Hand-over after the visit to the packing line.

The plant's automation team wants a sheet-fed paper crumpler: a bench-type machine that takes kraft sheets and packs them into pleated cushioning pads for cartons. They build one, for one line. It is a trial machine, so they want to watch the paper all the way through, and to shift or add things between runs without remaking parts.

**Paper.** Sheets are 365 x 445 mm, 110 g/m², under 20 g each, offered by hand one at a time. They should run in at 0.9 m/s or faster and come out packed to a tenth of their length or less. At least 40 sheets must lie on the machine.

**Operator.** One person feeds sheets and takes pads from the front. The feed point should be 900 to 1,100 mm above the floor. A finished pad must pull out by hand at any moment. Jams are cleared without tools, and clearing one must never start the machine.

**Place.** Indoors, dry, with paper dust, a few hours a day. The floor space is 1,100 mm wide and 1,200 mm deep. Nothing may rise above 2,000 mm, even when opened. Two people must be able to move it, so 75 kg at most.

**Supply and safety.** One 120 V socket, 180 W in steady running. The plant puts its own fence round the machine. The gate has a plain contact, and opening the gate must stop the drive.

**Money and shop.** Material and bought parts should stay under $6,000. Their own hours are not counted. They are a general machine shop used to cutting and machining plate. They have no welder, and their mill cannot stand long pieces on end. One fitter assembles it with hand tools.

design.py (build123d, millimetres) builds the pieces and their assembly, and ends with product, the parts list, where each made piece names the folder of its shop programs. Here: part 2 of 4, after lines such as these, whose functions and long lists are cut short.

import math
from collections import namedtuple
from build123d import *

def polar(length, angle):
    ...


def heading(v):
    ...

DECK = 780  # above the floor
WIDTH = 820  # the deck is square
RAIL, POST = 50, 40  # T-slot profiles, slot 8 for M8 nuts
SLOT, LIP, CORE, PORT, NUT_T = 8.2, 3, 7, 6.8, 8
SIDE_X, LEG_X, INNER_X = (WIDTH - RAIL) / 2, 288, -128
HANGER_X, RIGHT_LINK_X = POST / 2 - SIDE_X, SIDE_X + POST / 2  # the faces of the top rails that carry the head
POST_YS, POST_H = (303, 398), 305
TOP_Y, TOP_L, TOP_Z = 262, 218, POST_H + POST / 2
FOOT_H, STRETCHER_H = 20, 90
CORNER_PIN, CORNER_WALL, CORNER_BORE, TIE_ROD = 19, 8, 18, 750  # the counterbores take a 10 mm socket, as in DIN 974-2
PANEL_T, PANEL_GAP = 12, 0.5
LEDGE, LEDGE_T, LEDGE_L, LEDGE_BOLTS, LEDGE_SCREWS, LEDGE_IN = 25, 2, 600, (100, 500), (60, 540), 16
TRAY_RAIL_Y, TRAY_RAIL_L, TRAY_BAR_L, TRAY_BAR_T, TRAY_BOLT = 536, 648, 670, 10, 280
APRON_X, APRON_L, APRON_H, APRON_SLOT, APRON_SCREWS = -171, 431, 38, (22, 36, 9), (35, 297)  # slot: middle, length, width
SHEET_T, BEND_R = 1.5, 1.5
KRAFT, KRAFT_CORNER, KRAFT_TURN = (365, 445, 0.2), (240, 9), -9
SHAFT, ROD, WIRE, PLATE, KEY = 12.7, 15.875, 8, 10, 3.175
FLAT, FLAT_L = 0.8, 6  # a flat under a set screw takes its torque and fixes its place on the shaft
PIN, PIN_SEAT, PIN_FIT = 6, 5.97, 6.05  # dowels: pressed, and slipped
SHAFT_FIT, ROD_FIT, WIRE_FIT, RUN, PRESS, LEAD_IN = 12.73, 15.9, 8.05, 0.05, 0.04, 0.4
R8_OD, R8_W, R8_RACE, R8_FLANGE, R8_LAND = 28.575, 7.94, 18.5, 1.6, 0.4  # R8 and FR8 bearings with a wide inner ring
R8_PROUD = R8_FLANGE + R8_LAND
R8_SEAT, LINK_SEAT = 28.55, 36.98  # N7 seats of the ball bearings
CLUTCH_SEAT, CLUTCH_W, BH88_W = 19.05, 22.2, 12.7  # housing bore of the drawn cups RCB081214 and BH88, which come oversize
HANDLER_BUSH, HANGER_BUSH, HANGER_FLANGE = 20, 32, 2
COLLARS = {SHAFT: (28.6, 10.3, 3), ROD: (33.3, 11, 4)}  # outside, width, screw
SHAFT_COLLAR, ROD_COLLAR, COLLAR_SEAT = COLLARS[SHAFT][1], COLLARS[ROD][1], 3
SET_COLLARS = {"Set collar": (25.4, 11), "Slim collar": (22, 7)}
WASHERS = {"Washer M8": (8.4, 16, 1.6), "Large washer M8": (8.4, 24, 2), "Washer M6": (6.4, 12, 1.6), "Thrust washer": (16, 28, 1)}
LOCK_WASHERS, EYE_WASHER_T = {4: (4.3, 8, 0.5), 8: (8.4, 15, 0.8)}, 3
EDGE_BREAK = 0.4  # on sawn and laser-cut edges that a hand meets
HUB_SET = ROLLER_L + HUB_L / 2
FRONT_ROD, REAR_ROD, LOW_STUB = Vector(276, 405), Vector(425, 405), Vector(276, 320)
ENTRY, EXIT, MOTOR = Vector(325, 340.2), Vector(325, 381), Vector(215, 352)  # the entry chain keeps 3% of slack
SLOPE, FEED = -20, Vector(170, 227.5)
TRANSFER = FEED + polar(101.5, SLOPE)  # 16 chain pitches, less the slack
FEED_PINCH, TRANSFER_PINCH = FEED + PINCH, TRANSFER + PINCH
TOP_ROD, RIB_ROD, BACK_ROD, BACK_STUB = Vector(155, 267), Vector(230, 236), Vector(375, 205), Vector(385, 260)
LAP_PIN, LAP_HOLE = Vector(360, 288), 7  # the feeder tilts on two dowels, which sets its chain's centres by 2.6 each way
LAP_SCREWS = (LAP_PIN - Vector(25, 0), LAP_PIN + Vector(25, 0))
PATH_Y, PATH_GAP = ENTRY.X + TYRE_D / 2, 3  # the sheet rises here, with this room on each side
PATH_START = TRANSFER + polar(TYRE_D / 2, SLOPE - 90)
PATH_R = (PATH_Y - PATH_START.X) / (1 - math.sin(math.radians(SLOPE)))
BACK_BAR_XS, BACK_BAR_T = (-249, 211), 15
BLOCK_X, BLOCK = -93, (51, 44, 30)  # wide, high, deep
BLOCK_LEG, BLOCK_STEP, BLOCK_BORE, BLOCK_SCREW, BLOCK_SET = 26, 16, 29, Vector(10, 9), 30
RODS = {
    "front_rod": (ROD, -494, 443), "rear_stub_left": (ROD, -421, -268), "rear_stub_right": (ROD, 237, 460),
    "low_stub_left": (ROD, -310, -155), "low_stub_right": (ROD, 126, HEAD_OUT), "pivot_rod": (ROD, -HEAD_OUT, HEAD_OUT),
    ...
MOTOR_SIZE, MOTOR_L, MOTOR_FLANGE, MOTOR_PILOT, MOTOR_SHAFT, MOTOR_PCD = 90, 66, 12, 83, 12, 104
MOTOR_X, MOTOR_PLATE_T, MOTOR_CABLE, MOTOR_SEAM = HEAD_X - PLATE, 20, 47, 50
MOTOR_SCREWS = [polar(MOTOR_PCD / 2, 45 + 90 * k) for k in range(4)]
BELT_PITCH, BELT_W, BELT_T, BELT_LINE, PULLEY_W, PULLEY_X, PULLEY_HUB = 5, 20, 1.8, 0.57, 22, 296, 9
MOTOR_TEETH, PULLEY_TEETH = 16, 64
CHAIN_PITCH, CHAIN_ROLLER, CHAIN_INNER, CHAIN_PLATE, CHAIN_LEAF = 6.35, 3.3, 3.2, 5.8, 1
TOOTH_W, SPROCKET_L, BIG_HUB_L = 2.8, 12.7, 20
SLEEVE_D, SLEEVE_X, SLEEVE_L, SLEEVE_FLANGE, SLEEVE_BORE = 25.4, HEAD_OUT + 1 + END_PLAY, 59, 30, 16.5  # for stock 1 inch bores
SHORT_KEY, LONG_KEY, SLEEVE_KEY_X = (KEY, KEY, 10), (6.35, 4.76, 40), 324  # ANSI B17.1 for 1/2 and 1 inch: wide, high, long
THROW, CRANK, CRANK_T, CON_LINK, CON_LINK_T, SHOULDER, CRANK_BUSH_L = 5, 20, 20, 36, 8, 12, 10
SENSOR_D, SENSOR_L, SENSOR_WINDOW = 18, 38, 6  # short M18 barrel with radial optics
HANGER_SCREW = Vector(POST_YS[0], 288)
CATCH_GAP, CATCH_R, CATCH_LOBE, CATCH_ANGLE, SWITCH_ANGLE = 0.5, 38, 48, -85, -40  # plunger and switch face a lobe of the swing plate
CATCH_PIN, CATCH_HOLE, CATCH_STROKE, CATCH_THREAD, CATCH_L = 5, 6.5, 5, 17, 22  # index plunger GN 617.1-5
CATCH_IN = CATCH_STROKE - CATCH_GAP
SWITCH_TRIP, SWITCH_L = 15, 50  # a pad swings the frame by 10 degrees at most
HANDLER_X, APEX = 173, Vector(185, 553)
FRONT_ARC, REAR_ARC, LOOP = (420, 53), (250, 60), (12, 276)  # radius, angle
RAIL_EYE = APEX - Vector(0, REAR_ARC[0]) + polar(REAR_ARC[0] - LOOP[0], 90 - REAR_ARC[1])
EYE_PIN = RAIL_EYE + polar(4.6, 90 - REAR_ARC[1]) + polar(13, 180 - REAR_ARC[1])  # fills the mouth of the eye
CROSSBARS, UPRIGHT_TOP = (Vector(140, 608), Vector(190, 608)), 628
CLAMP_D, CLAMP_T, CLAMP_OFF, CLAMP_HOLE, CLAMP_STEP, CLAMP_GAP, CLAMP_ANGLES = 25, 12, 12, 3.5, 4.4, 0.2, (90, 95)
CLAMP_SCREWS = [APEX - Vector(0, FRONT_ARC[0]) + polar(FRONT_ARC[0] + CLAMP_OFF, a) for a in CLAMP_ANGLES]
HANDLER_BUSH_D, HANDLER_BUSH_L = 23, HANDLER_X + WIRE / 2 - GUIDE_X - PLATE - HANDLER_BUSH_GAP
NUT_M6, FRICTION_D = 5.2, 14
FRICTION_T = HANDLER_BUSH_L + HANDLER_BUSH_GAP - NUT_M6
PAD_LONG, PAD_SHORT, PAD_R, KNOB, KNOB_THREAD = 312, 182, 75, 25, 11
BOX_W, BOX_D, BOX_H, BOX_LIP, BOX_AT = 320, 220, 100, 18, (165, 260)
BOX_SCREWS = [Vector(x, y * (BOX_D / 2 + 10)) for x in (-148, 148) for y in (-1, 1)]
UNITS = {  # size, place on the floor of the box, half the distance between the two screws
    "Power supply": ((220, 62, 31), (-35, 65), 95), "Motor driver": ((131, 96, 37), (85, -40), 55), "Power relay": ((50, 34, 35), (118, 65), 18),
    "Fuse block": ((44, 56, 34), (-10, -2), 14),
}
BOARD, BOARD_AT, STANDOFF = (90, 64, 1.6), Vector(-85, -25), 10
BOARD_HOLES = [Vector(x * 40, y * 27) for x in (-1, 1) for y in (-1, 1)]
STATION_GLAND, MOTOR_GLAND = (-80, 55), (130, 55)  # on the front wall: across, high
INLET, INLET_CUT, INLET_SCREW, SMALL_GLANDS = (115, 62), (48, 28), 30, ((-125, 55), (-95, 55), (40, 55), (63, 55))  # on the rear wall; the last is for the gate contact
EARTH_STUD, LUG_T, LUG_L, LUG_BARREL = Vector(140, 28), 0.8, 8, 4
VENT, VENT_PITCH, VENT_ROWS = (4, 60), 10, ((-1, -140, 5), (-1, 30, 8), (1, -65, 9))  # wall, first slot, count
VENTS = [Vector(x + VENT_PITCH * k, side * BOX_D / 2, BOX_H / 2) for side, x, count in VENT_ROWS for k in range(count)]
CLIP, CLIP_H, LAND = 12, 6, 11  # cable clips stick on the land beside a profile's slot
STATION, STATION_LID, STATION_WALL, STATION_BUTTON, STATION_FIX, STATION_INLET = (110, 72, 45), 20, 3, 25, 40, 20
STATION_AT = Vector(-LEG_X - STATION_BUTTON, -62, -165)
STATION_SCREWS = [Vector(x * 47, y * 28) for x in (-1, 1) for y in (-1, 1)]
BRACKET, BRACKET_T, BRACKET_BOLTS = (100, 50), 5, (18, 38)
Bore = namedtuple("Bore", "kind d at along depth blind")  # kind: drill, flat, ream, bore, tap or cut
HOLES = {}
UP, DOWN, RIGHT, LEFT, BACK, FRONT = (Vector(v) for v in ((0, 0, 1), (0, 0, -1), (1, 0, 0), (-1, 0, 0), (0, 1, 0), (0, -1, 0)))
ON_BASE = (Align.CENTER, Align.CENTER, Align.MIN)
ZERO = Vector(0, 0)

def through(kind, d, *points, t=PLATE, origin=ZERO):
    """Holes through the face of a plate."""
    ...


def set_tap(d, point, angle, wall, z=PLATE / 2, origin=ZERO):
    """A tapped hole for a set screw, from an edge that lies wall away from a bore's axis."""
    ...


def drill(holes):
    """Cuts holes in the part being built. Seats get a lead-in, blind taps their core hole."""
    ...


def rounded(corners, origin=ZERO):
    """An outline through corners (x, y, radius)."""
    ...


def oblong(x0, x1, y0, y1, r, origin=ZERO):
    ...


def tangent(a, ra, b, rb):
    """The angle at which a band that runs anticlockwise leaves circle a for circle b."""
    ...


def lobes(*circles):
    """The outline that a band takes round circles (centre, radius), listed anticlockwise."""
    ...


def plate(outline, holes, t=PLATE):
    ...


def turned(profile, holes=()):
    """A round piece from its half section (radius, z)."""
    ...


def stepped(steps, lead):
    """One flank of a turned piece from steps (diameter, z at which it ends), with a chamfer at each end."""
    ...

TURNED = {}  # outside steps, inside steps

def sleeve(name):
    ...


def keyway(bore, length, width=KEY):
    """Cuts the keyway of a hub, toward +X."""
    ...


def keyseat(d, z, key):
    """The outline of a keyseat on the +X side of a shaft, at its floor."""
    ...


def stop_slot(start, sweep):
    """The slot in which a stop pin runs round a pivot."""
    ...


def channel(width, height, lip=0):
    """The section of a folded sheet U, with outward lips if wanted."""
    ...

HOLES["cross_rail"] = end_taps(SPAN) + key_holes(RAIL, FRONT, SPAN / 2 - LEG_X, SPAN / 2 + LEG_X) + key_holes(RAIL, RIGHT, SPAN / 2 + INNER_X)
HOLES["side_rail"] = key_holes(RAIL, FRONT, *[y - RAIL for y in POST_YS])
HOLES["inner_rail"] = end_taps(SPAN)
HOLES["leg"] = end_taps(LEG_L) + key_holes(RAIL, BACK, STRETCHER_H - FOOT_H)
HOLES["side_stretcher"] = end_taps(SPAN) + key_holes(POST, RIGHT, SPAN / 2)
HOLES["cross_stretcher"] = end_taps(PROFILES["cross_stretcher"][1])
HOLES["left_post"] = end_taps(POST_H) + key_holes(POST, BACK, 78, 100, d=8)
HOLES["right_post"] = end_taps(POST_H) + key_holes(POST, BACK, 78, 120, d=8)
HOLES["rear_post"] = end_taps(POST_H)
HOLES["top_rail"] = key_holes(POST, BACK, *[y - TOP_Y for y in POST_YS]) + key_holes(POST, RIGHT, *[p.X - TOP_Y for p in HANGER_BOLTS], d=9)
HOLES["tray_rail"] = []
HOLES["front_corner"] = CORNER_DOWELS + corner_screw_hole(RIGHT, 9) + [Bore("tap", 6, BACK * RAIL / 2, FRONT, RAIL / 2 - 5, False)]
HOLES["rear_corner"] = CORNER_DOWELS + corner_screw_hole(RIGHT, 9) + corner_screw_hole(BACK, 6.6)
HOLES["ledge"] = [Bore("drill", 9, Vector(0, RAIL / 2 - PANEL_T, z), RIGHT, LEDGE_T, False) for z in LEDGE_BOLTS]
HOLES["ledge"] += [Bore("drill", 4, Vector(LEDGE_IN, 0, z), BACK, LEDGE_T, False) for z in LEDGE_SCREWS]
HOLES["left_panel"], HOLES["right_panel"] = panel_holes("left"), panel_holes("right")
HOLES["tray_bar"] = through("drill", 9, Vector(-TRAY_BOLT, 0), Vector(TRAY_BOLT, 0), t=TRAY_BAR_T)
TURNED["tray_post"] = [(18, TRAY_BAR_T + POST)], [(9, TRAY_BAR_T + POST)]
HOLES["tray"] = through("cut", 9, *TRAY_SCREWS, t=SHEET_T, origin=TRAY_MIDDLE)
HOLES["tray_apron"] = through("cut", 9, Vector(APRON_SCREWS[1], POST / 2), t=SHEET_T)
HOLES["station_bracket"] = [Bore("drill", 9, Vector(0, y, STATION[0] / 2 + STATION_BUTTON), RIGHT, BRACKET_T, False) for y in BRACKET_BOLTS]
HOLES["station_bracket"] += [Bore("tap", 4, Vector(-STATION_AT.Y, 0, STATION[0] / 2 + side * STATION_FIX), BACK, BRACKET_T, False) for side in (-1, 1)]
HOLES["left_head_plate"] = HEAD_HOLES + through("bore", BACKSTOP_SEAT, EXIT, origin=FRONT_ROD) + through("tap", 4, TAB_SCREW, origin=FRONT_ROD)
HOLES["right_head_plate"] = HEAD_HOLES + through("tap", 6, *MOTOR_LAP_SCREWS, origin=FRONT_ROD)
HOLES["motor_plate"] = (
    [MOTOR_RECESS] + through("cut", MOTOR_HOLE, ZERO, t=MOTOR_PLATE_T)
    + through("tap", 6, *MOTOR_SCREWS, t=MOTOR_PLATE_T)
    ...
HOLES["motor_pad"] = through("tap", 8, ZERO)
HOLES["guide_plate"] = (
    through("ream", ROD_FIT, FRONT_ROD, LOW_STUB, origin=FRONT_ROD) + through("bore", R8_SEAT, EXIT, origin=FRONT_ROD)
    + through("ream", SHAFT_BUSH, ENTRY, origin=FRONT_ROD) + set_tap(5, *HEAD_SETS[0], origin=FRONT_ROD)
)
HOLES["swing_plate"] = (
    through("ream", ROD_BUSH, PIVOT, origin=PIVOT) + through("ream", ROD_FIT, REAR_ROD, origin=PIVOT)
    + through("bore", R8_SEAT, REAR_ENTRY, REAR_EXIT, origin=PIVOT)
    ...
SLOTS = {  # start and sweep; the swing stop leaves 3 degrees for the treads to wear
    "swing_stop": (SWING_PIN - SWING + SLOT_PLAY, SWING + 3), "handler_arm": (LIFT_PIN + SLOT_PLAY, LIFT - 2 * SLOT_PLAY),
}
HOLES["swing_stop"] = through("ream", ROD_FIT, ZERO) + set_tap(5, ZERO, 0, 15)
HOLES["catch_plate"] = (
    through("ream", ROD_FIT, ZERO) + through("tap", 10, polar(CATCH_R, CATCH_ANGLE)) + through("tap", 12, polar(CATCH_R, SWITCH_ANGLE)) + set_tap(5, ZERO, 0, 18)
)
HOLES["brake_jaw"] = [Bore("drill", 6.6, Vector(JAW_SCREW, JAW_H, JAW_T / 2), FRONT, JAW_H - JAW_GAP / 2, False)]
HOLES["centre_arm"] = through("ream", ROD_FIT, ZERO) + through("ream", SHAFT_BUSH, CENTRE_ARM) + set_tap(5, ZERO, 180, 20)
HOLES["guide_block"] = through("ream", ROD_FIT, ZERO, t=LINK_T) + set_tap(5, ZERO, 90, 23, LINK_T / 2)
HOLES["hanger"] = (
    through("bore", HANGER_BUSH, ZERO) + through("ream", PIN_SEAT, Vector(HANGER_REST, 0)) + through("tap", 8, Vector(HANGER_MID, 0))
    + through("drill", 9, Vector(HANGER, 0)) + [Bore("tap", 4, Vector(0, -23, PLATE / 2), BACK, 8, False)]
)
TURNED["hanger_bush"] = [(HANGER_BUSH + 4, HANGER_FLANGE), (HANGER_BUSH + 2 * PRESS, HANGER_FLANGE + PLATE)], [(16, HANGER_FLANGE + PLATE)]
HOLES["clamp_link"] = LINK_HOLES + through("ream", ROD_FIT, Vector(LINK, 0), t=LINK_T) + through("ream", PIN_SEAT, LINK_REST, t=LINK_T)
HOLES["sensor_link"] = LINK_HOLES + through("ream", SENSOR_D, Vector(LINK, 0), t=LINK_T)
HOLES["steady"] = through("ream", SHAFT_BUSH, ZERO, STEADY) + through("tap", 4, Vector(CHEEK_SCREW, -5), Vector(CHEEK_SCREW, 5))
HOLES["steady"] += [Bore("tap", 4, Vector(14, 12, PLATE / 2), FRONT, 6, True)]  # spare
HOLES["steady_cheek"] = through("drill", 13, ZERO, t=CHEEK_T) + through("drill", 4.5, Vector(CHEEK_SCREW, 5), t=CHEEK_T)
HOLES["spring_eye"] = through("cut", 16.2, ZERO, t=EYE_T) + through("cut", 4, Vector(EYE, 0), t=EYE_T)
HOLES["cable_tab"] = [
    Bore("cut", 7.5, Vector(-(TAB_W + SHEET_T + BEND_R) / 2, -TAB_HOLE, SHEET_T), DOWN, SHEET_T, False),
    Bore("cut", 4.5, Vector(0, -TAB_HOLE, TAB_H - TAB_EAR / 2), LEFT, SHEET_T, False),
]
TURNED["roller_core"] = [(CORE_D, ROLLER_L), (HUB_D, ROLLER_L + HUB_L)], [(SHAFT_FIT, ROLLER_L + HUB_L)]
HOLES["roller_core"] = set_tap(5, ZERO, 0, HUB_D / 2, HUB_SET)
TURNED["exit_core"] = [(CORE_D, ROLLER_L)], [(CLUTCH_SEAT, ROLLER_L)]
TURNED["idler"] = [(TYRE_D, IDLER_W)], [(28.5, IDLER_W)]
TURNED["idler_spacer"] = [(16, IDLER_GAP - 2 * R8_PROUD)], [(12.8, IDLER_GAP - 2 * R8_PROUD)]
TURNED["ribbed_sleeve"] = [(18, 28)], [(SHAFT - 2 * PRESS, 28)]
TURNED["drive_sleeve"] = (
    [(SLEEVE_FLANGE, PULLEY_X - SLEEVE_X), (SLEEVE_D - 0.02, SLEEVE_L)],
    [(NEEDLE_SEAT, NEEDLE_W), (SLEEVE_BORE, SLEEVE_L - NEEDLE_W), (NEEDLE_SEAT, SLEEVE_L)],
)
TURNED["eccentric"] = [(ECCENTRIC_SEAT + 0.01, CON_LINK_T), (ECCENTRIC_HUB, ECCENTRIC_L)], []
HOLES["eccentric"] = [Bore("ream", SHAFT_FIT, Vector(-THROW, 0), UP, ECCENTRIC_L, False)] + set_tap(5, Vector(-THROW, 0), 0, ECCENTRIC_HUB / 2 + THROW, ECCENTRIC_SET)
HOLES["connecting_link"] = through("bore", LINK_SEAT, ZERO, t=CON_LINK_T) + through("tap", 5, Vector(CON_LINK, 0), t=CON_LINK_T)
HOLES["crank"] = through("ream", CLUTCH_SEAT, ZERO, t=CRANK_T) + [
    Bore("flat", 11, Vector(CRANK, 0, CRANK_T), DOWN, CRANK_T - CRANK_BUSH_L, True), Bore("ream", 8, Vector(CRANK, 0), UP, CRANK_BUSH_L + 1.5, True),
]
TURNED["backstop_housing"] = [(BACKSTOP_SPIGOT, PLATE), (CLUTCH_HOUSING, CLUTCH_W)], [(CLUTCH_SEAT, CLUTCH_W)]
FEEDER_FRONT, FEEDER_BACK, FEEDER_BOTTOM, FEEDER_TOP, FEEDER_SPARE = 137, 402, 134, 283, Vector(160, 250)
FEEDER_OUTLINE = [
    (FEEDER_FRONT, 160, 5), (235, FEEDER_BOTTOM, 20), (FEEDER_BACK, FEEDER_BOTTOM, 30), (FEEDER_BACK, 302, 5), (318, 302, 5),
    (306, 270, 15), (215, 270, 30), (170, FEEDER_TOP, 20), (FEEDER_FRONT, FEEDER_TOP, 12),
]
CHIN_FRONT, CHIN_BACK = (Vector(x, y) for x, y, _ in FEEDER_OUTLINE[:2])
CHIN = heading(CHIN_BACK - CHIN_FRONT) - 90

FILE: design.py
FEEDER_SETS = [  # set screws: rod, way out, wall
    (TOP_ROD, 90, FEEDER_TOP - TOP_ROD.Y), (RIB_ROD, 90, 270 - RIB_ROD.Y), (FEED_PINCH, CHIN, (CHIN_FRONT - FEED_PINCH).dot(polar(1, CHIN))),
    (TRANSFER_PINCH, 270, TRANSFER_PINCH.Y - FEEDER_BOTTOM), *[(p, 0, FEEDER_BACK - p.X) for p in (BACK_ROD, BACK_STUB)],
]
HOLES["feeder_plate"] = (
    through("bore", R8_SEAT, FEED, TRANSFER, origin=FEED) + through("ream", ROD_FIT, TOP_ROD, origin=FEED)
    + through("ream", SHAFT_FIT, FEED_PINCH, TRANSFER_PINCH, RIB_ROD, BACK_ROD, BACK_STUB, origin=FEED)
    + through("ream", PIN_FIT, LAP_PIN, origin=FEED) + through("tap", 6, *LAP_SCREWS, origin=FEED) + through("tap", 4, FEEDER_SPARE, origin=FEED)
    + [hole for spot in FEEDER_SETS for hole in set_tap(5, *spot, origin=FEED)]
)


def make_feeder_plate():
    return plate(rounded(FEEDER_OUTLINE, FEED), HOLES["feeder_plate"])


def beside_path(y, gap):
    """The point at depth y that lies gap above the sloping run of the sheet."""
    start = PATH_START + polar(gap, SLOPE + 90)
    return y, start.Y + (y - start.X) * math.tan(math.radians(SLOPE))


RIB_FIT, RIB_TOP, RIB_END = 0.1, 303, 268
HOLES["upper_rib"] = (
    through("cut", ROD + RIB_FIT, TOP_ROD, origin=TOP_ROD) + through("cut", SHAFT + RIB_FIT, RIB_ROD, origin=TOP_ROD)
    + through("cut", 15, FEED, TRANSFER, origin=TOP_ROD) + set_tap(4, ZERO, 90, FEEDER_TOP - TOP_ROD.Y)
)
HOLES["lower_rib"] = through("cut", SHAFT + RIB_FIT, FEED_PINCH, TRANSFER_PINCH, origin=FEED_PINCH) + set_tap(4, TRANSFER_PINCH, 0, RIB_END - TRANSFER_PINCH.X, origin=FEED_PINCH)
HOLES["rear_rib"] = through("cut", SHAFT + RIB_FIT, TRANSFER_PINCH, BACK_ROD, origin=BACK_ROD) + set_tap(4, ZERO, 0, 17)


def make_upper_rib():
    """The inside of the sheet's turn."""
    y = PATH_Y - PATH_GAP
    corners = [(140, 224, 6), (*beside_path(158, PATH_GAP), 20), (*beside_path(y, PATH_GAP), PATH_R - PATH_GAP), (y, RIB_TOP, 4), (338, RIB_TOP, 4)]
    return plate(rounded(corners + [(295, 248, 50), (198, 252, 15), (174, FEEDER_TOP, 10), (140, FEEDER_TOP, 10)], TOP_ROD), HOLES["upper_rib"])


def make_lower_rib():
    """Carries the sheet from nip to nip."""
    corners = [(FEEDER_FRONT, 192, 4), (FEEDER_FRONT, 142, 6), (RIB_END, 130, 8), (*beside_path(RIB_END, -PATH_GAP), 3), (*beside_path(153, -PATH_GAP), 12)]
    return plate(rounded(corners, FEED_PINCH), HOLES["lower_rib"])


def make_rear_rib():
    """The outside of the sheet's turn."""
    y, back = PATH_Y + PATH_GAP, BACK_ROD.X + 17
    corners = [(232, 158, 3), (232, 135, 8), (330, 135, 50), (back, 185, 25), (back, 225, 30), (y + 14, RIB_TOP, 4), (y, RIB_TOP, 4)]
    return plate(rounded(corners + [(*beside_path(y, -PATH_GAP), PATH_R + PATH_GAP), (*beside_path(244, -PATH_GAP), 8)], BACK_ROD), HOLES["rear_rib"])


BACK_BAR = Vector((BACK_STUB - BACK_ROD).length, 0)
HOLES["back_bar"] = through("ream", SHAFT_FIT, ZERO, BACK_BAR, t=BACK_BAR_T) + set_tap(5, ZERO, 270, 14, BACK_BAR_T / 2)


def make_back_bar():
    """Ties the back rod to a stub in the feeder plate."""
    return plate(oblong(-14, BACK_BAR.X + 28, -14, 14, 11), HOLES["back_bar"], BACK_BAR_T)


TURNED["feeder_spacer"] = [(16, PLATE)], [(6.6, PLATE)]


def make_feeder_spacer():
    return sleeve("feeder_spacer")


HOLES["feed_block"] = [
    Bore("drill", 16, Vector(0, BLOCK_BORE, BLOCK[2] / 2), RIGHT, BLOCK[0], False),
    Bore("tap", 8, BLOCK_SCREW + UP * BLOCK[2], DOWN, 14, True),
    *set_tap(5, Vector(BLOCK_SET, BLOCK_BORE), 90, BLOCK[1] - BLOCK_BORE, BLOCK[2] / 2),
]


def make_feed_block():
    """Sits between two ribs; its front screw is a spare fixing point."""
    w, h, d = BLOCK
    return plate(rounded([(0, 0, 0), (BLOCK_LEG, 0, 0), (BLOCK_LEG, BLOCK_STEP, 0), (w, BLOCK_STEP, 0), (w, h, 0), (0, h, 0)]), HOLES["feed_block"], d)


# ---------------------------------------------------------------- handler
HOLES["handler_arm"] = through("ream", HANDLER_BUSH, ZERO) + through("tap", 8, RAIL_EYE, origin=REAR_ROD) + through("ream", PIN_SEAT, EYE_PIN, origin=REAR_ROD)


def make_handler_arm():
    eye = RAIL_EYE - REAR_ROD
    with BuildPart() as part:
        extrude(rounded([(eye.X - 15, 2, 6), (-8, -29, 10), (29, -29, 22), (29, 10, 20), (-15, 39, 15), (eye.X - 15, 39, 3)]), PLATE, dir=UP)
        extrude(stop_slot(*SLOTS["handler_arm"]), PLATE, dir=UP, mode=Mode.SUBTRACT)
        drill(HOLES["handler_arm"])
    return part.part


TURNED["handler_bush"] = [(HANDLER_BUSH_D, HANDLER_BUSH_L), (HANDLER_BUSH + 2 * PRESS, HANDLER_BUSH_L + PLATE)], [(16.1, HANDLER_BUSH_L + PLATE)]


def make_handler_bush():
    return sleeve("handler_bush")


TURNED["friction_pad"] = [(FRICTION_D, FRICTION_T)], [(6.2, FRICTION_T)]


def make_friction_pad():
    """Rubs on a handler arm, across its slot"""
    return sleeve("friction_pad")


def rail_start():
    """The free end of the rail's rear eye, about the apex, and the way in which the wire leaves it."""
    angle = 90 - REAR_ARC[1] - LOOP[1]
    return RAIL_EYE - APEX + polar(LOOP[0], angle), angle + 90


def make_handler_rail():
    (front_r, front), (rear_r, rear), (loop_r, loop) = FRONT_ARC, REAR_ARC, LOOP
    start, way = rail_start()
    with BuildPart() as part:
        with BuildLine():
            CenterArc(RAIL_EYE - APEX, loop_r, way - 90, loop)
            CenterArc((0, -rear_r), rear_r, 90 - rear, rear)
            CenterArc((0, -front_r), front_r, 90, front)
            CenterArc(Vector(0, -front_r) + polar(front_r + loop_r, 90 + front), loop_r, front - 90, -loop)
        with BuildSketch(Plane(start, x_dir=polar(1, way + 90), z_dir=polar(1, way))):
            Circle(WIRE / 2)
        sweep()
    return part.part


HOLES["upright"] = through("ream", WIRE_FIT, *CROSSBARS, origin=APEX) + through("tap", 6, *CLAMP_SCREWS, origin=APEX)
HOLES["upright"] += [hole for p in CROSSBARS for hole in set_tap(5, p, 90, UPRIGHT_TOP - p.Y, origin=APEX)]


def make_upright():
    return plate(oblong(125, 208, 540, UPRIGHT_TOP, 2, APEX), HOLES["upright"])


TURNED["eye_washer"] = [(26, EYE_WASHER_T), (15.4, EYE_WASHER_T + WIRE - 1)], [(8.4, EYE_WASHER_T + WIRE - 1)]


def make_eye_washer():
    """Clamps the eye of a rail or a link; its spigot centres the eye on the screw"""
    return sleeve("eye_washer")


TURNED["rail_clamp"] = [(CLAMP_D, CLAMP_T)], []
HOLES["rail_clamp"] = [Bore("drill", 6.4, Vector(-CLAMP_HOLE, 0), UP, CLAMP_T, False)]


def make_rail_clamp():
    """A thick washer whose step presses the rail on the upright."""
    with BuildPart() as part:
        add(sleeve("rail_clamp"))
        with Locations((CLAMP_STEP, 0)):
            Box(CLAMP_D, CLAMP_D, WIRE - CLAMP_GAP, align=(Align.MIN, Align.CENTER, Align.MIN), mode=Mode.SUBTRACT)
    return part.part


def make_pad_rail():
    with BuildPart() as part:
        with BuildLine():
            FilletPolyline((PAD_LONG, 0), (0, 0), (0, PAD_SHORT), radius=PAD_R)
        with BuildSketch(Plane.YZ.offset(PAD_LONG)):
            Circle(WIRE / 2)
        sweep()
        chamfer(part.faces().filter_by(GeomType.PLANE).edges(), 0.5)
    return part.part


# ---------------------------------------------------------------- control box
def wall_hole(d, x, z, side):
    return Bore("cut", d, Vector(x, side * BOX_D / 2, z), FRONT * side, SHEET_T, False)


UNIT_SCREWS = {name: [Vector(x + s * half, y) for s in (-1, 1)] for name, (_, (x, y), half) in UNITS.items()}
HOLES["control_box"] = (
    through("cut", 4.5, EARTH_STUD, *sum(UNIT_SCREWS.values(), []), t=SHEET_T) + through("cut", 4.2, *[BOARD_AT + p for p in BOARD_HOLES], t=SHEET_T)
    + [wall_hole(12.2, *STATION_GLAND, -1), wall_hole(16.2, *MOTOR_GLAND, -1)] + [wall_hole(12.2, *p, 1) for p in SMALL_GLANDS]
    + [wall_hole(3.4, INLET[0] + s * INLET_SCREW, INLET[1], 1) for s in (-1, 1)]
)
HOLES["box_lid"] = through("cut", 4, *BOX_SCREWS, t=SHEET_T)
HOLES["control_box"] += [h._replace(at=h.at + UP * (BOX_H - SHEET_T)) for h in HOLES["box_lid"]]


def make_control_box():
    """The outer cut edges of its lips are broken after folding."""
    with BuildPart() as part:
        extrude(Plane.XZ * channel(BOX_W, BOX_H), BOX_D / 2 - SHEET_T - BEND_R, both=True)
        extrude(Plane.YZ * channel(BOX_D, BOX_H, BOX_LIP), BOX_W / 2 - SHEET_T - BEND_R, both=True)
        front_lip, *_, rear_lip = part.edges().group_by(Axis.Y)
        chamfer([*front_lip, *rear_lip], EDGE_BREAK)
        drill(HOLES["control_box"])
        with Locations((INLET[0], BOX_D / 2, INLET[1])):  # IEC 60320 C14 inlet module
            Box(INLET_CUT[0], 4 * SHEET_T, INLET_CUT[1], mode=Mode.SUBTRACT)
        with Locations(*VENTS):
            Box(VENT[0], 4 * SHEET_T, VENT[1], mode=Mode.SUBTRACT)
    return part.part


def make_box_lid():
    return plate(oblong(-BOX_W / 2, BOX_W / 2, -BOX_D / 2 - BOX_LIP, BOX_D / 2 + BOX_LIP, 3), HOLES["box_lid"], SHEET_T)


def make_controller_board():
    w, d, t = BOARD
    return plate(oblong(-w / 2, w / 2, -d / 2, d / 2, 0), through("cut", 3.2, *BOARD_HOLES, t=t), t)


# ---------------------------------------------------------------- bought parts
HEX_KEY = {3: 2.5, 4: 3, 5: 4, 6: 5, 8: 6}


def socket_screw(profile, top, key, depth):
    with BuildPart() as part:
        add(turned(profile))
        with BuildSketch(Plane.XY.offset(top)):
            RegularPolygon(key / 2, 6, major_radius=False)
        extrude(amount=-depth, mode=Mode.SUBTRACT)
    return part.part


def shank(d, length):
    return [(0, -length), (d / 2 - 0.5, -length), (d / 2, 0.5 - length)]


def cap_screw(d, length):
    r = {3: 5.5, 4: 7, 5: 8.5, 6: 10, 8: 13}[d] / 2
    return socket_screw(shank(d, length) + [(d / 2, 0), (r, 0), (r, 0.9 * d), (r - 0.1 * d, d), (0, d)], d, HEX_KEY[d], 0.55 * d)


def button_screw(d, length):
    r, h, key = {4: (3.8, 2.2, 2.5), 6: (5.25, 3.3, 4), 8: (7, 4.4, 5)}[d]
    return socket_screw(shank(d, length) + [(d / 2, 0), (r, 0), (r, 0.15 * h), (0.8 * r, 0.62 * h), (0.46 * r, h), (0, h)], h, key, 0.6 * h)


def countersunk_screw(d, length):
    return socket_screw(shank(d, length) + [(d / 2, -0.62 * d), (1.12 * d, 0), (0, 0)], 0, 0.6 * d, 0.44 * d)


def grub_screw(d, length):
    return socket_screw(shank(d, length) + [(d / 2, 0), (0, 0)], 0, d / 2, 2)


def tapping_screw():
    return socket_screw([(0, -13), (1.75, -10.5), (1.75, 0), (3.5, 0), (3.5, 1.4), (2.2, 2.6), (0, 2.6)], 2.6, 2.5, 1.6)


def shoulder_screw():
    return socket_screw(shank(5, 20) + [(2.5, -SHOULDER), (3, -SHOULDER), (3, 0), (5, 0), (5, 4.5), (0, 4.5)], 4.5, 3, 2.5)


def dowel(d, length):
    return turned([(0, 0), *stepped([(d, length)], 0.5), (0, length)])


def hexagon(flats, height, bore=0, screw=None):
    """A nut, or with screw (diameter, length) a bolt."""
    with BuildPart() as part:
        with BuildSketch():
            RegularPolygon(flats / 2, 6, major_radius=False)
            if bore:
                Circle(bore / 2, mode=Mode.SUBTRACT)
        extrude(amount=height)
        if screw:
            add(turned(shank(*screw) + [(screw[0] / 2, 0), (0, 0)]))
    return part.part


def lock_nut():
    with BuildPart() as part:
        add(hexagon(10, NUT_M6, 6))
        add(turned([(3, NUT_M6), (4.7, NUT_M6), (4, 7), (3, 7)]))
    return part.part


def corner_plug():
    """Its rim lies on z = 0, and is prised off with a blade."""
    r = (CORNER_BORE + 0.25) / 2
    return turned([(0, 0), (r - 1.2, 0), (r - 1.2, -6), (r - 0.5, -6), (r, -5), (r, 0), (r + 1.5, 0), (r + 1, 1.2), (0, 1.2)])


def slot_nut():
    """Bears on z = 0 under the lips; its nose stands between them, along X. Its sprung ball is left off"""
    with BuildPart() as part:
        Box(18, 14, NUT_T, align=(Align.CENTER, Align.CENTER, Align.MAX))
        with GridLocations(14, 0, 2, 1):
            Box(4, 8, 2, align=ON_BASE)
        Cylinder(4, 2 * NUT_T, mode=Mode.SUBTRACT)
    return part.part


def levelling_foot():
    return turned([(0, -FOOT_H), (24, -FOOT_H), (24, -12), (10, -5), (10, 0), (4, 0), (4, 18), (0, 18)])


def bumper():
    return turned([(0, 0), (14, 0), (13, 16), (11, 18), (0, 18)])


def rod_cap():
    return turned([(7.7, -24), (9.5, -24), (9.5, 1), (8, 2), (0, 2), (0, 0), (7.7, 0)])


def ball_knob():
    with BuildPart() as part:
        Sphere(KNOB / 2)
        split(bisect_by=Plane.XY.offset(-KNOB_THREAD))
        with Locations((0, 0, -KNOB_THREAD)):
            Cylinder(WIRE / 2, KNOB_THREAD + 1, align=ON_BASE, mode=Mode.SUBTRACT)
    return part.part


def collar_screw_x(bore):
    return (bore + COLLARS[bore][0]) / 4


def collar_holes(bore):
    _, width, screw = COLLARS[bore]
    slit = Vector(collar_screw_x(bore), 0, width / 2)
    seat = slit + BACK * COLLAR_SEAT
    return [Bore("flat", 1.5 * screw + 1.4, seat, BACK, 15, False), Bore("drill", screw + 0.4, seat, FRONT, COLLAR_SEAT, False), Bore("tap", screw, slit, FRONT, 14, False)]


def clamp_collar(bore):
    outside, width, _ = COLLARS[bore]
    with BuildPart() as part:
        add(turned(stepped([(outside, width)], 0.6) + [(bore / 2, width), (bore / 2, 0)]))
        Box(outside, 1.2, width, align=(Align.MIN, Align.CENTER, Align.MIN), mode=Mode.SUBTRACT)
        drill(collar_holes(bore))
    return part.part


def plain_collar(outside, width):
    return turned(stepped([(outside, width)], 0.5) + [(SHAFT_FIT / 2, width), (SHAFT_FIT / 2, 0)], set_tap(4, ZERO, 0, outside / 2, width / 2))


def ball_track(gap):
    """The row of balls, drawn as a ridge on the inner ring that runs in a groove of the outer one."""
    r, z = R8_RACE / 2 + gap, R8_FLANGE - R8_W / 2
    return [(r, z - 1.5 - gap), (r + 2.5, z - 1.5 - gap), (r + 2.5, z + 1.5 + gap), (r, z + 1.5 + gap)]


def r8_outer(flanged):
    """The flanged ring seats on z = 0 and lies below it; the plain one lies likewise."""
    low, r, bore = R8_FLANGE - R8_W, R8_OD / 2, R8_RACE / 2 + RUN
    top = [(r, 0), (15.55, 0), (15.55, R8_FLANGE)] if flanged else [(r, R8_FLANGE)]
    return turned([(bore, low), (r - 0.4, low), (r, low + 0.4), *top, (bore, R8_FLANGE), *ball_track(RUN)[::-1]])


def r8_inner():
    low = R8_FLANGE - R8_W - R8_LAND
    return turned([(SHAFT / 2, low), (R8_RACE / 2, low), *ball_track(0), (R8_RACE / 2, R8_PROUD), (SHAFT / 2, R8_PROUD)])


def parallel_key(key):
    with BuildPart() as part:
        extrude(keyseat(0, 0, key), key[1])
    return part.part


def pitch_radius(teeth):
    return CHAIN_PITCH / 2 / math.sin(math.pi / teeth)


SPROCKETS = {  # teeth: bore, keyway, hub, length, and the set screw's angle from the keyway
    18: (SHAFT, KEY, 28, SPROCKET_L, 0), 24: (SLEEVE_D, LONG_KEY[0], 38, SPROCKET_L, 90), 45: (SHAFT, KEY, 50, BIG_HUB_L, 0),
}


def sprocket_set(teeth):
    """The set screw's angle, its tip's distance from the axis, and its place along the hub."""
    bore, width, _, length, angle = SPROCKETS[teeth]
    return angle, (bore + width * (angle == 0)) / 2, length - 4.5


def sprocket_tap(teeth):
    angle, tip, z = sprocket_set(teeth)
    wall = SPROCKETS[teeth][2] / 2
    return [Bore("tap", 5, polar(wall, angle) + UP * z, polar(-1, angle), wall - tip + 0.5, False)]


def sprocket(teeth):
    """A roller seat and the keyway lie toward +X."""
    bore, width, hub, length, _ = SPROCKETS[teeth]
    r, step, seat = pitch_radius(teeth), 360 / teeth, CHAIN_ROLLER / 2 + 0.04
    with BuildPart() as part:
        with BuildSketch():
            with BuildLine():
                for k in range(teeth):
                    a, b = k * step, (k + 1) * step
                    ThreePointArc(*[polar(r, a) + polar(seat, a + turn) for turn in (240, 180, 120)])
                    Polyline(polar(r, a) + polar(seat, a + 120), polar(r + 2, a + 0.45 * step), polar(r + 2, b - 0.45 * step), polar(r, b) + polar(seat, b + 240))
            make_face()
        extrude(amount=TOOTH_W, dir=UP)
        Cylinder(hub / 2, length, align=ON_BASE)
        drill(through("ream", bore, ZERO, t=length) + sprocket_tap(teeth))
        keyway(bore, length, width)
    return part.part

def chain_pins(a, b, teeth, turn):
    """The pins of a chain whose driver at a has a roller seat at angle turn, and the angle of a seat on the driven wheel at b."""
    (ra, rb), (sa, sb) = map(pitch_radius, teeth), (360 / n for n in teeth)
    leave, back = tangent(a, ra, b, rb), tangent(b, rb, a, ra)
    wrap = (back - leave) % 360
    out, home = (a + polar(ra, leave), b + polar(rb, leave)), (b + polar(rb, back), a + polar(ra, back))
    run, on_b, on_a = (out[1] - out[0]).length / CHAIN_PITCH, wrap / sb, (360 - wrap) / sa
    links = round(2 * run + on_a + on_b)
    run, first, pins = (links - on_a - on_b) / 2, (turn - leave) % sa / sa, []
    for k in range(links):
        s = first + k
        if s < run:
            pins.append(out[0] + (out[1] - out[0]) * (s / run))
        elif s < run + on_b:
            pins.append(b + polar(rb, leave + (s - run) * sb))
        elif s < 2 * run + on_b:
            pins.append(home[0] + (home[1] - home[0]) * ((s - run - on_b) / run))
        else:
            pins.append(a + polar(ra, back + (s - 2 * run - on_b) * sa))
    return [p - a for p in pins], (leave + (first - run) * sb) % sb


def seat_near(angle, seat, teeth):
    """Of a wheel's roller seats, the one nearest to an angle."""
    step = 360 / teeth
    return seat + step * round((angle - seat) / step)


def roller_chain(pins):
    """Inner and outer links in turn, about the driver's axis; an offset link is drawn as an inner one"""
    links = [Pos((a + b) / 2) * Rot(0, 0, heading(b - a)) for a, b in zip(pins, pins[1:] + pins[:1])]
    with BuildPart() as part:
        for layer in (0, 1):
            for side in (-1, 1):
                with BuildSketch(Plane.XY.offset(side * (CHAIN_INNER / 2 + layer * (CHAIN_LEAF + 0.1)))):
                    with Locations(*links[layer::2]):
                        SlotCenterToCenter(CHAIN_PITCH, CHAIN_PLATE - 0.6 * layer)
                extrude(amount=side * CHAIN_LEAF)
        with Locations(*pins):
            Cylinder(CHAIN_ROLLER / 2, CHAIN_INNER + 4 * CHAIN_LEAF + 1.2)
    return part.part


def pulley_radius(teeth):
    return teeth * BELT_PITCH / 2 / math.pi - BELT_LINE


def pulley_teeth(teeth):
    with BuildSketch(mode=Mode.PRIVATE) as section:
        Circle(pulley_radius(teeth))
        with PolarLocations(pulley_radius(teeth) - 0.5, teeth):
            Circle(1.55, mode=Mode.SUBTRACT)
    return section.sketch


def large_pulley():
    with BuildPart() as part:
        extrude(pulley_teeth(PULLEY_TEETH), PULLEY_W)
        drill(through("ream", SLEEVE_D, ZERO, t=PULLEY_W))
        keyway(SLEEVE_D, PULLEY_W, LONG_KEY[0])
    return part.part


def motor_pulley():
    with BuildPart() as part:
        extrude(pulley_teeth(MOTOR_TEETH), PULLEY_W)
        with Locations((0, 0, -1), (0, 0, PULLEY_W)):
            Cylinder(15, 1, align=ON_BASE)
        with Locations((0, 0, -PULLEY_HUB)):
            Cylinder(12, PULLEY_HUB, align=ON_BASE)
        drill([Bore("ream", MOTOR_SHAFT, DOWN * PULLEY_HUB, UP, PULLEY_HUB + PULLEY_W + 1, False)] + set_tap(5, ZERO, 0, 12, -5))
    return part.part


def toothed_belt():
    """Its back only, lying on the tips of the pulleys' teeth"""
    back, inside = (lobes((ZERO, pulley_radius(MOTOR_TEETH) + t), (FRONT_ROD - MOTOR, pulley_radius(PULLEY_TEETH) + t)) for t in (BELT_T, 0))
    with BuildPart() as part:
        extrude(back, BELT_W, dir=UP)
        extrude(inside, BELT_W, dir=UP, mode=Mode.SUBTRACT)
    return part.part


def motor_case():
    """Mounting face on z = 0, body below it, cable toward -X."""
    with BuildPart() as part:
        with BuildSketch():
            RectangleRounded(MOTOR_SIZE, MOTOR_SIZE, 7)
        extrude(amount=-MOTOR_L)
        chamfer(part.faces().sort_by(Axis.Z)[0].edges(), 2)
        with BuildSketch(Plane.XY.offset(-MOTOR_FLANGE)):
            with GridLocations(MOTOR_SIZE, MOTOR_SIZE, 2, 2):
                RectangleRounded(30, 30, 7)
            with PolarLocations(MOTOR_SIZE / 2, 4), Locations((0, -16), (0, 16)):
                Rectangle(2, 3)
        extrude(amount=-MOTOR_L, mode=Mode.SUBTRACT)
        with BuildSketch(Plane.XY.offset(-MOTOR_SEAM)):  # the seam of the rear cover
            Rectangle(MOTOR_SIZE + 2, MOTOR_SIZE + 2)
            Rectangle(MOTOR_SIZE - 1.6, MOTOR_SIZE - 1.6, mode=Mode.SUBTRACT)
        extrude(amount=-1, mode=Mode.SUBTRACT)
        add(Plane((-MOTOR_SIZE / 2, 11, 3 - MOTOR_CABLE), z_dir=LEFT) * socket_screw([(0, 0), (2.8, 0), (2.4, 1.8), (0, 1.8)], 1.8, 2, 1.2))
        Cylinder(MOTOR_PILOT / 2, 2, align=ON_BASE)
        with Locations(Plane((-MOTOR_SIZE / 2, 0, -MOTOR_CABLE), z_dir=LEFT)):
            Cylinder(7, 3, align=ON_BASE)
        add(turned(rotor_section(RUN)), mode=Mode.SUBTRACT)
        drill([Bore("drill", 8.5, p, DOWN, MOTOR_FLANGE, False) for p in MOTOR_SCREWS])
    return part.part


def rotor_section(gap=0):
    r = MOTOR_SHAFT / 2 + gap
    return [(0, -58 - gap), (r, -58 - gap), (r, -48 - gap), (22 + gap, -48 - gap), (22 + gap, gap - 16), (r, gap - 16), (r, 44), (r - 1, 45), (0, 45)]


def motor_rotor():
    with BuildPart() as part:
        add(turned(rotor_section()))
        with Locations((MOTOR_SHAFT / 2 - 1, 0, 10)):
            Box(2, MOTOR_SHAFT, 40, align=(Align.MIN, Align.CENTER, Align.MIN), mode=Mode.SUBTRACT)
    return part.part


def sheet_sensor():
    """An M18 barrel that looks sideways, toward +X, from its free end."""
    with BuildPart() as part:
        add(dowel(SENSOR_D, SENSOR_L))
        drill([Bore("flat", 8, Vector(SENSOR_D / 2, 0, SENSOR_WINDOW), LEFT, 1.4, True)])
    return part.part


def swing_switch():
    return turned([(0, 0), (5.5, 0), (6, 0.5), (6, SWITCH_L - 10), (5, SWITCH_L - 10), (5, SWITCH_L), (0, SWITCH_L)])


def catch_body():
    """Its nose is at z = 0; the spring inside is left off"""
    bore = [(2 + RUN, CATCH_L), (2 + RUN, 12), (3.5 + RUN, 12), (3.5 + RUN, 0)]
    with BuildPart() as part:
        with Locations((0, 0, CATCH_THREAD)):
            add(hexagon(12, CATCH_L - CATCH_THREAD, 4 + 2 * RUN))
        add(turned([(4.5, 0), (5, 0.5), (5, CATCH_L), *bore]))
    return part.part


def catch_pin():
    """Drawn back, as it rides on the swing plate."""
    r, tip = CATCH_PIN / 2, -CATCH_GAP
    piston, knob = CATCH_IN, CATCH_IN + CATCH_L
    pin = [(0, tip), (r - 0.5, tip), (r, tip + 0.5), (r, piston), (3.5, piston), (3.5, piston + 7), (2, piston + 7), (2, knob)]
    return turned(pin + [(6, knob), (6, knob + 8), (10.5, knob + 12), (10.5, knob + 16), (7, knob + 18), (0, knob + 18)])


def station_shell(height, holes):
    """Half of the buttons' enclosure, open at the top, with a pillar for a screw in each corner."""
    w, d, _ = STATION
    with BuildPart() as part:
        extrude(oblong(-w / 2, w / 2, -d / 2, d / 2, 6), height, dir=UP)
        with BuildSketch(Plane.XY.offset(STATION_WALL)):
            Rectangle(w - 2 * STATION_WALL, d - 2 * STATION_WALL)
            with Locations(*STATION_SCREWS):
                RectangleRounded(12, 12, 2, mode=Mode.SUBTRACT)
        extrude(amount=height, mode=Mode.SUBTRACT)
        drill(holes)
    return part.part


STATION_TAPS = [Bore("tap", 4, p + UP * STATION[2], DOWN, 13, True) for p in STATION_SCREWS]


def station_base():
    inlet = Bore("cut", 12.2, Vector(-STATION_BUTTON, STATION[1] / 2, STATION_INLET), FRONT, STATION_WALL, False)
    return station_shell(STATION[2], STATION_TAPS + [inlet] + through("cut", 4.5, LEFT * STATION_FIX, RIGHT * STATION_FIX, t=STATION_WALL))


def station_lid():
    """Drawn upside down. The holes are those of IEC 60947-5-1 for 22 mm buttons."""
    buttons = through("cut", 22.3, LEFT * STATION_BUTTON, RIGHT * STATION_BUTTON, t=STATION_WALL)
    return station_shell(STATION_LID, through("cut", 4.5, *STATION_SCREWS, t=STATION_LID) + buttons)


def boxed_unit(name):
    (w, d, h), _, half = UNITS[name]
    with BuildPart() as part:
        Box(w, d, h, align=ON_BASE)
        drill([Bore("flat", 4, Vector(x, 0), UP, 8, True) for x in (-half, half)])
    return part.part


def mains_inlet():
    w, h = INLET_CUT
    with BuildPart() as part:
        extrude(oblong(-INLET_SCREW - 5, INLET_SCREW + 5, -h / 2 - 3, h / 2 + 3, 4), 3, dir=UP)
        Box(w - 0.4, h - 0.4, 24, align=(Align.CENTER, Align.CENTER, Align.MAX))
        with Locations((-10, 0, 3)):
            Box(24, 17, 30, mode=Mode.SUBTRACT)
        with Locations((15, 0, 3)):
            Box(10, 17, 6)
        drill(through("drill", 3.4, Vector(-INLET_SCREW, 0), Vector(INLET_SCREW, 0), t=3))
    return part.part


def stop_button():
    return turned([(0, -35), (10, -35), (10, -12), (11, -12), (11, 0), (15, 0), (15, 10), (9, 10), (9, 18), (20, 18), (20, 25), (12, 30), (0, 30)])


def start_button():
    return turned([(0, -35), (10, -35), (10, -12), (11, -12), (11, 0), (15, 0), (15, 11), (12, 11), (12, 10), (0, 10)])


def cable_clip(height=CLIP_H, bore=7):
    """The cables run through it along X."""
    with BuildPart() as part:
        Box(CLIP, CLIP, 1.5, align=ON_BASE)
        with BuildSketch(Plane.YZ), Locations((0, height)):
            Circle(bore / 2 + 1.5)
            Circle(bore / 2, mode=Mode.SUBTRACT)
        extrude(amount=3, both=True)
    return part.part


def earth_lug(d):
    """A ring terminal with its crimp barrel toward +X."""
    with BuildPart() as part:
        extrude(lobes((ZERO, d), (Vector(d + LUG_L - 3, 0), 1.5)), LUG_T, dir=UP)
        with Locations(Plane((d + LUG_L, 0, LUG_BARREL / 2 + 0.2), z_dir=LEFT)):
            Cylinder(LUG_BARREL / 2, 6, align=ON_BASE)
        drill(through("cut", d + 0.3, ZERO, t=LUG_T))
    return part.part


def gland(d, cable):
    flats, top = d + 3, 13 + 0.75 * d
    with BuildPart() as part:
        add(turned([(cable / 2, -8), (d / 2, -8), (d / 2, 5.5), (0.56 * flats, 5.5), (0.56 * flats, top - 6), (0.4 * flats, top), (cable / 2, top)]))
        add(hexagon(flats, 3.5, cable))
    return part.part


def kraft_sheet():
    with BuildPart() as part:
        Box(*KRAFT, align=(Align.MAX, Align.MIN, Align.MIN))
    return part.part


# ---------------------------------------------------------------- layout
# Each copy is listed once, with its place, its body and its step in the order of assembly.
# Screws in metal parts that turn, rock or carry the motor go in with medium thread locker; those in the ribs go in dry.
PLACES, BODIES, JOINS, ORDER, THREADED = {}, {"frame": []}, [], [], []
CLEAR = 1000  # a slide that takes a part off the longest rod


def spot(x, p):
    return Vector(x, p.X, DECK + p.Y)


def at(x, p, turn=0, side=1):
    """On an axis across the machine: the piece's Z points to that side, its X to the angle turn."""
    return Plane(spot(x, p), x_dir=(0, *tuple(polar(1, turn))[:2]), z_dir=RIGHT * side).location


def on(x, y, z, way=UP, x_dir=None):
    return Plane((x, y, DECK + z), x_dir=x_dir or (BACK if way.X else RIGHT), z_dir=way).location


def place(piece, where, body="frame"):
    PLACES.setdefault(piece, []).append(where)
    copy = f"{piece}-{len(PLACES[piece])}"
    BODIES.setdefault(body, []).append(copy)
    return copy


def put(steps, copies, way, travel):
    steps.append({"put": copies, "from": [round(v, 6) for v in way], "travel": travel})


def fit(steps, piece, where, body="frame", way=None, travel=70, **joins):
    """Places a copy, which comes in along its own Z unless a way is given, and names its joins."""
    copy = place(piece, where, body)
    put(steps, [copy], way or where.z_axis.direction, travel)
    JOINS.extend([copy, other, how] for how, other in joins.items())
    return copy


def bring(steps, name, group, way, travel=CLEAR):
    steps.append({"group": name, "steps": group})
    put(steps, ["@" + name], way, travel)


def grub(steps, hub, radius, angle=0, z=PLATE / 2, body="frame", size=(5, 6)):
    """A set screw in a hub, its tip at radius from the hub's axis."""
    where = hub * Plane(polar(radius + size[1], angle) + UP * z, z_dir=polar(1, angle)).location
    return fit(steps, "Set screw M%dx%d" % size, where, body, travel=32)


def collar(steps, piece, x, p, rod, body="frame", turn=90, way=LEFT):
    bore, where = ROD if "rod" in piece.lower() else SHAFT, at(x, p, turn)
    _, width, screw = COLLARS[bore]
    group = []
    copy = fit(group, piece, where, body, clamp=rod)
    fit(group, f"Cap screw M{screw}x10", where * Plane((collar_screw_x(bore), COLLAR_SEAT, width / 2), z_dir=BACK).location, body)
    bring(steps, copy.lower(), group, way)


def set_collar(steps, piece, x, p, body="frame", turn=90):
    group = []
    copy = fit(group, piece, at(x, p, turn), body)
    grub(group, at(x, p, turn), SHAFT / 2, 0, SET_COLLARS[piece][1] / 2, body, (4, 4))
    bring(steps, copy.lower(), group, LEFT)


def bearing(steps, x, p, side, seat, seat_body, shaft_body):
    """A flanged ball bearing, pressed into the face at x from that side."""
    outer, inner = place("Flanged bearing outer", at(x, p, 0, side), seat_body), place("Flanged bearing inner", at(x, p, 0, side), shaft_body)
    JOINS.append([outer, seat, "press"])
    put(steps, [outer, inner], RIGHT * side, 30)


def clutch(steps, x, arrow, seat, body, way):
    """A one-way clutch on the exit shaft, its left end at x. Its cup grips when turned the way of its lock arrow, anticlockwise about its Z.

    arrow is 1 where that is the way the shaft runs (crank and backstop), and -1 where it is against it (both rollers)
    """
    fit(steps, "Clutch bearing", at(x if arrow > 0 else x + CLUTCH_W, EXIT, 0, arrow), body, way, press=seat)


def roller(steps, tread, x, p, side, body, turn, way=LEFT):
    """A tread on its core; the hub points to that side, and its screw stands on a flat of the shaft."""
    group, where = [], at(x, p, turn, side)
    core = fit(group, "Roller core", where, body)
    copy = fit(group, tread, where, body, LEFT * side, overmould=core)
    bring(steps, copy.lower(), group, way)
    grub(steps, where, SHAFT / 2 - FLAT, 0, HUB_SET, body)


def rod(steps, name, p, body="frame", turn=0, shift=0):
    return fit(steps, name.replace("_", " ").capitalize(), at(RODS[name][1] + shift, p, turn), body, LEFT, CLEAR)


def key(steps, x, p, turn, body, piece="Key", d=SHAFT):
    where = at(x, p + polar(d / 2, turn), turn)
    return fit(steps, piece, where, body, where.x_axis.direction, 8)


def chain_wheel(steps, teeth, x, p, turn, side, body, way):
    """A sprocket whose teeth lie in the plane x; the hub points to that side."""
    angle, tip, z = sprocket_set(teeth)
    group, where = [], at(x - side * TOOTH_W / 2, p, turn, side)
    copy = fit(group, f"Sprocket {teeth}T", where, body)
    grub(group, where, tip, angle, z, body)
    bring(steps, copy.lower(), group, way, 250)


def station(x):
    """The steps for what is threaded on at x. The head is built from right to left."""
    THREADED.append((x, []))
    return THREADED[-1][1]


def end_screws(steps, where, length, ends=(0, 1)):
    """Button screws in a profile's ends; their heads slide into the slot of the next profile."""
    for end in ends:
        fit(steps, "Button screw M8x20", where * Plane((0, 0, length + LIP if end else -LIP), z_dir=UP if end else DOWN).location)


def nut_in_slot(steps, face):
    """A slot nut under a place on a profile's face; it slides in along that place's X."""
    fit(steps, "Slot nut", face * Pos(0, 0, -LIP), way=face.x_axis.direction, travel=WIDTH)


def bolt(steps, screw, face, washer=None, body="frame"):
    below = 150 * (face.z_axis.direction.Z < -0.9)  # out past the rails and the control box
    if washer:
        fit(steps, washer, face, body, travel=30 + below)
    return fit(steps, screw, face * Pos(0, 0, WASHERS[washer][2] if washer else 0), body, travel=float(screw.rpartition("x")[2]) + 3 + below)


def eye_bolt(steps, screw, face, body="frame"):
    top = face * Pos(0, 0, EYE_WASHER_T)
    fit(steps, "Eye washer", top * Rot(180, 0, 0), body, face.z_axis.direction, 30)
    bolt(steps, screw, top, body=body)


def ledge_places(x, side):
    """A ledge on the rail face at x that looks to that side, and the faces under its bolts."""
    where = on(x, WIDTH / 2 - side * LEDGE_L / 2, -PANEL_T, BACK * side, RIGHT * side)
    return where, [on(x, (WIDTH - LEDGE_L) / 2 + z, -RAIL / 2, RIGHT * side) for z in LEDGE_BOLTS]


POST_FACES = [on(HANGER_X, y, HANGER_SCREW.Y, RIGHT, UP) for y in POST_YS]
LINK_FACES = [on(RIGHT_LINK_X, p.X, TOP_Z, RIGHT) for p in (FRONT_ROD, REAR_ROD)]
BRACKET_FACES = [on(-LEG_X, 0, STATION_AT.Z - y, FRONT, DOWN) for y in BRACKET_BOLTS]
APRON_FACES = [on(APRON_X + x, TRAY_RAIL_Y - POST / 2, TRAY_BAR_T + POST / 2, FRONT) for x in APRON_SCREWS]
EARTH_FACE = on(LEG_X, 0, -84, FRONT, DOWN)
FRAME_LUG = Plane(EARTH_FACE).offset(LOCK_WASHERS[8][2])  # the washer's teeth bite through the anodising
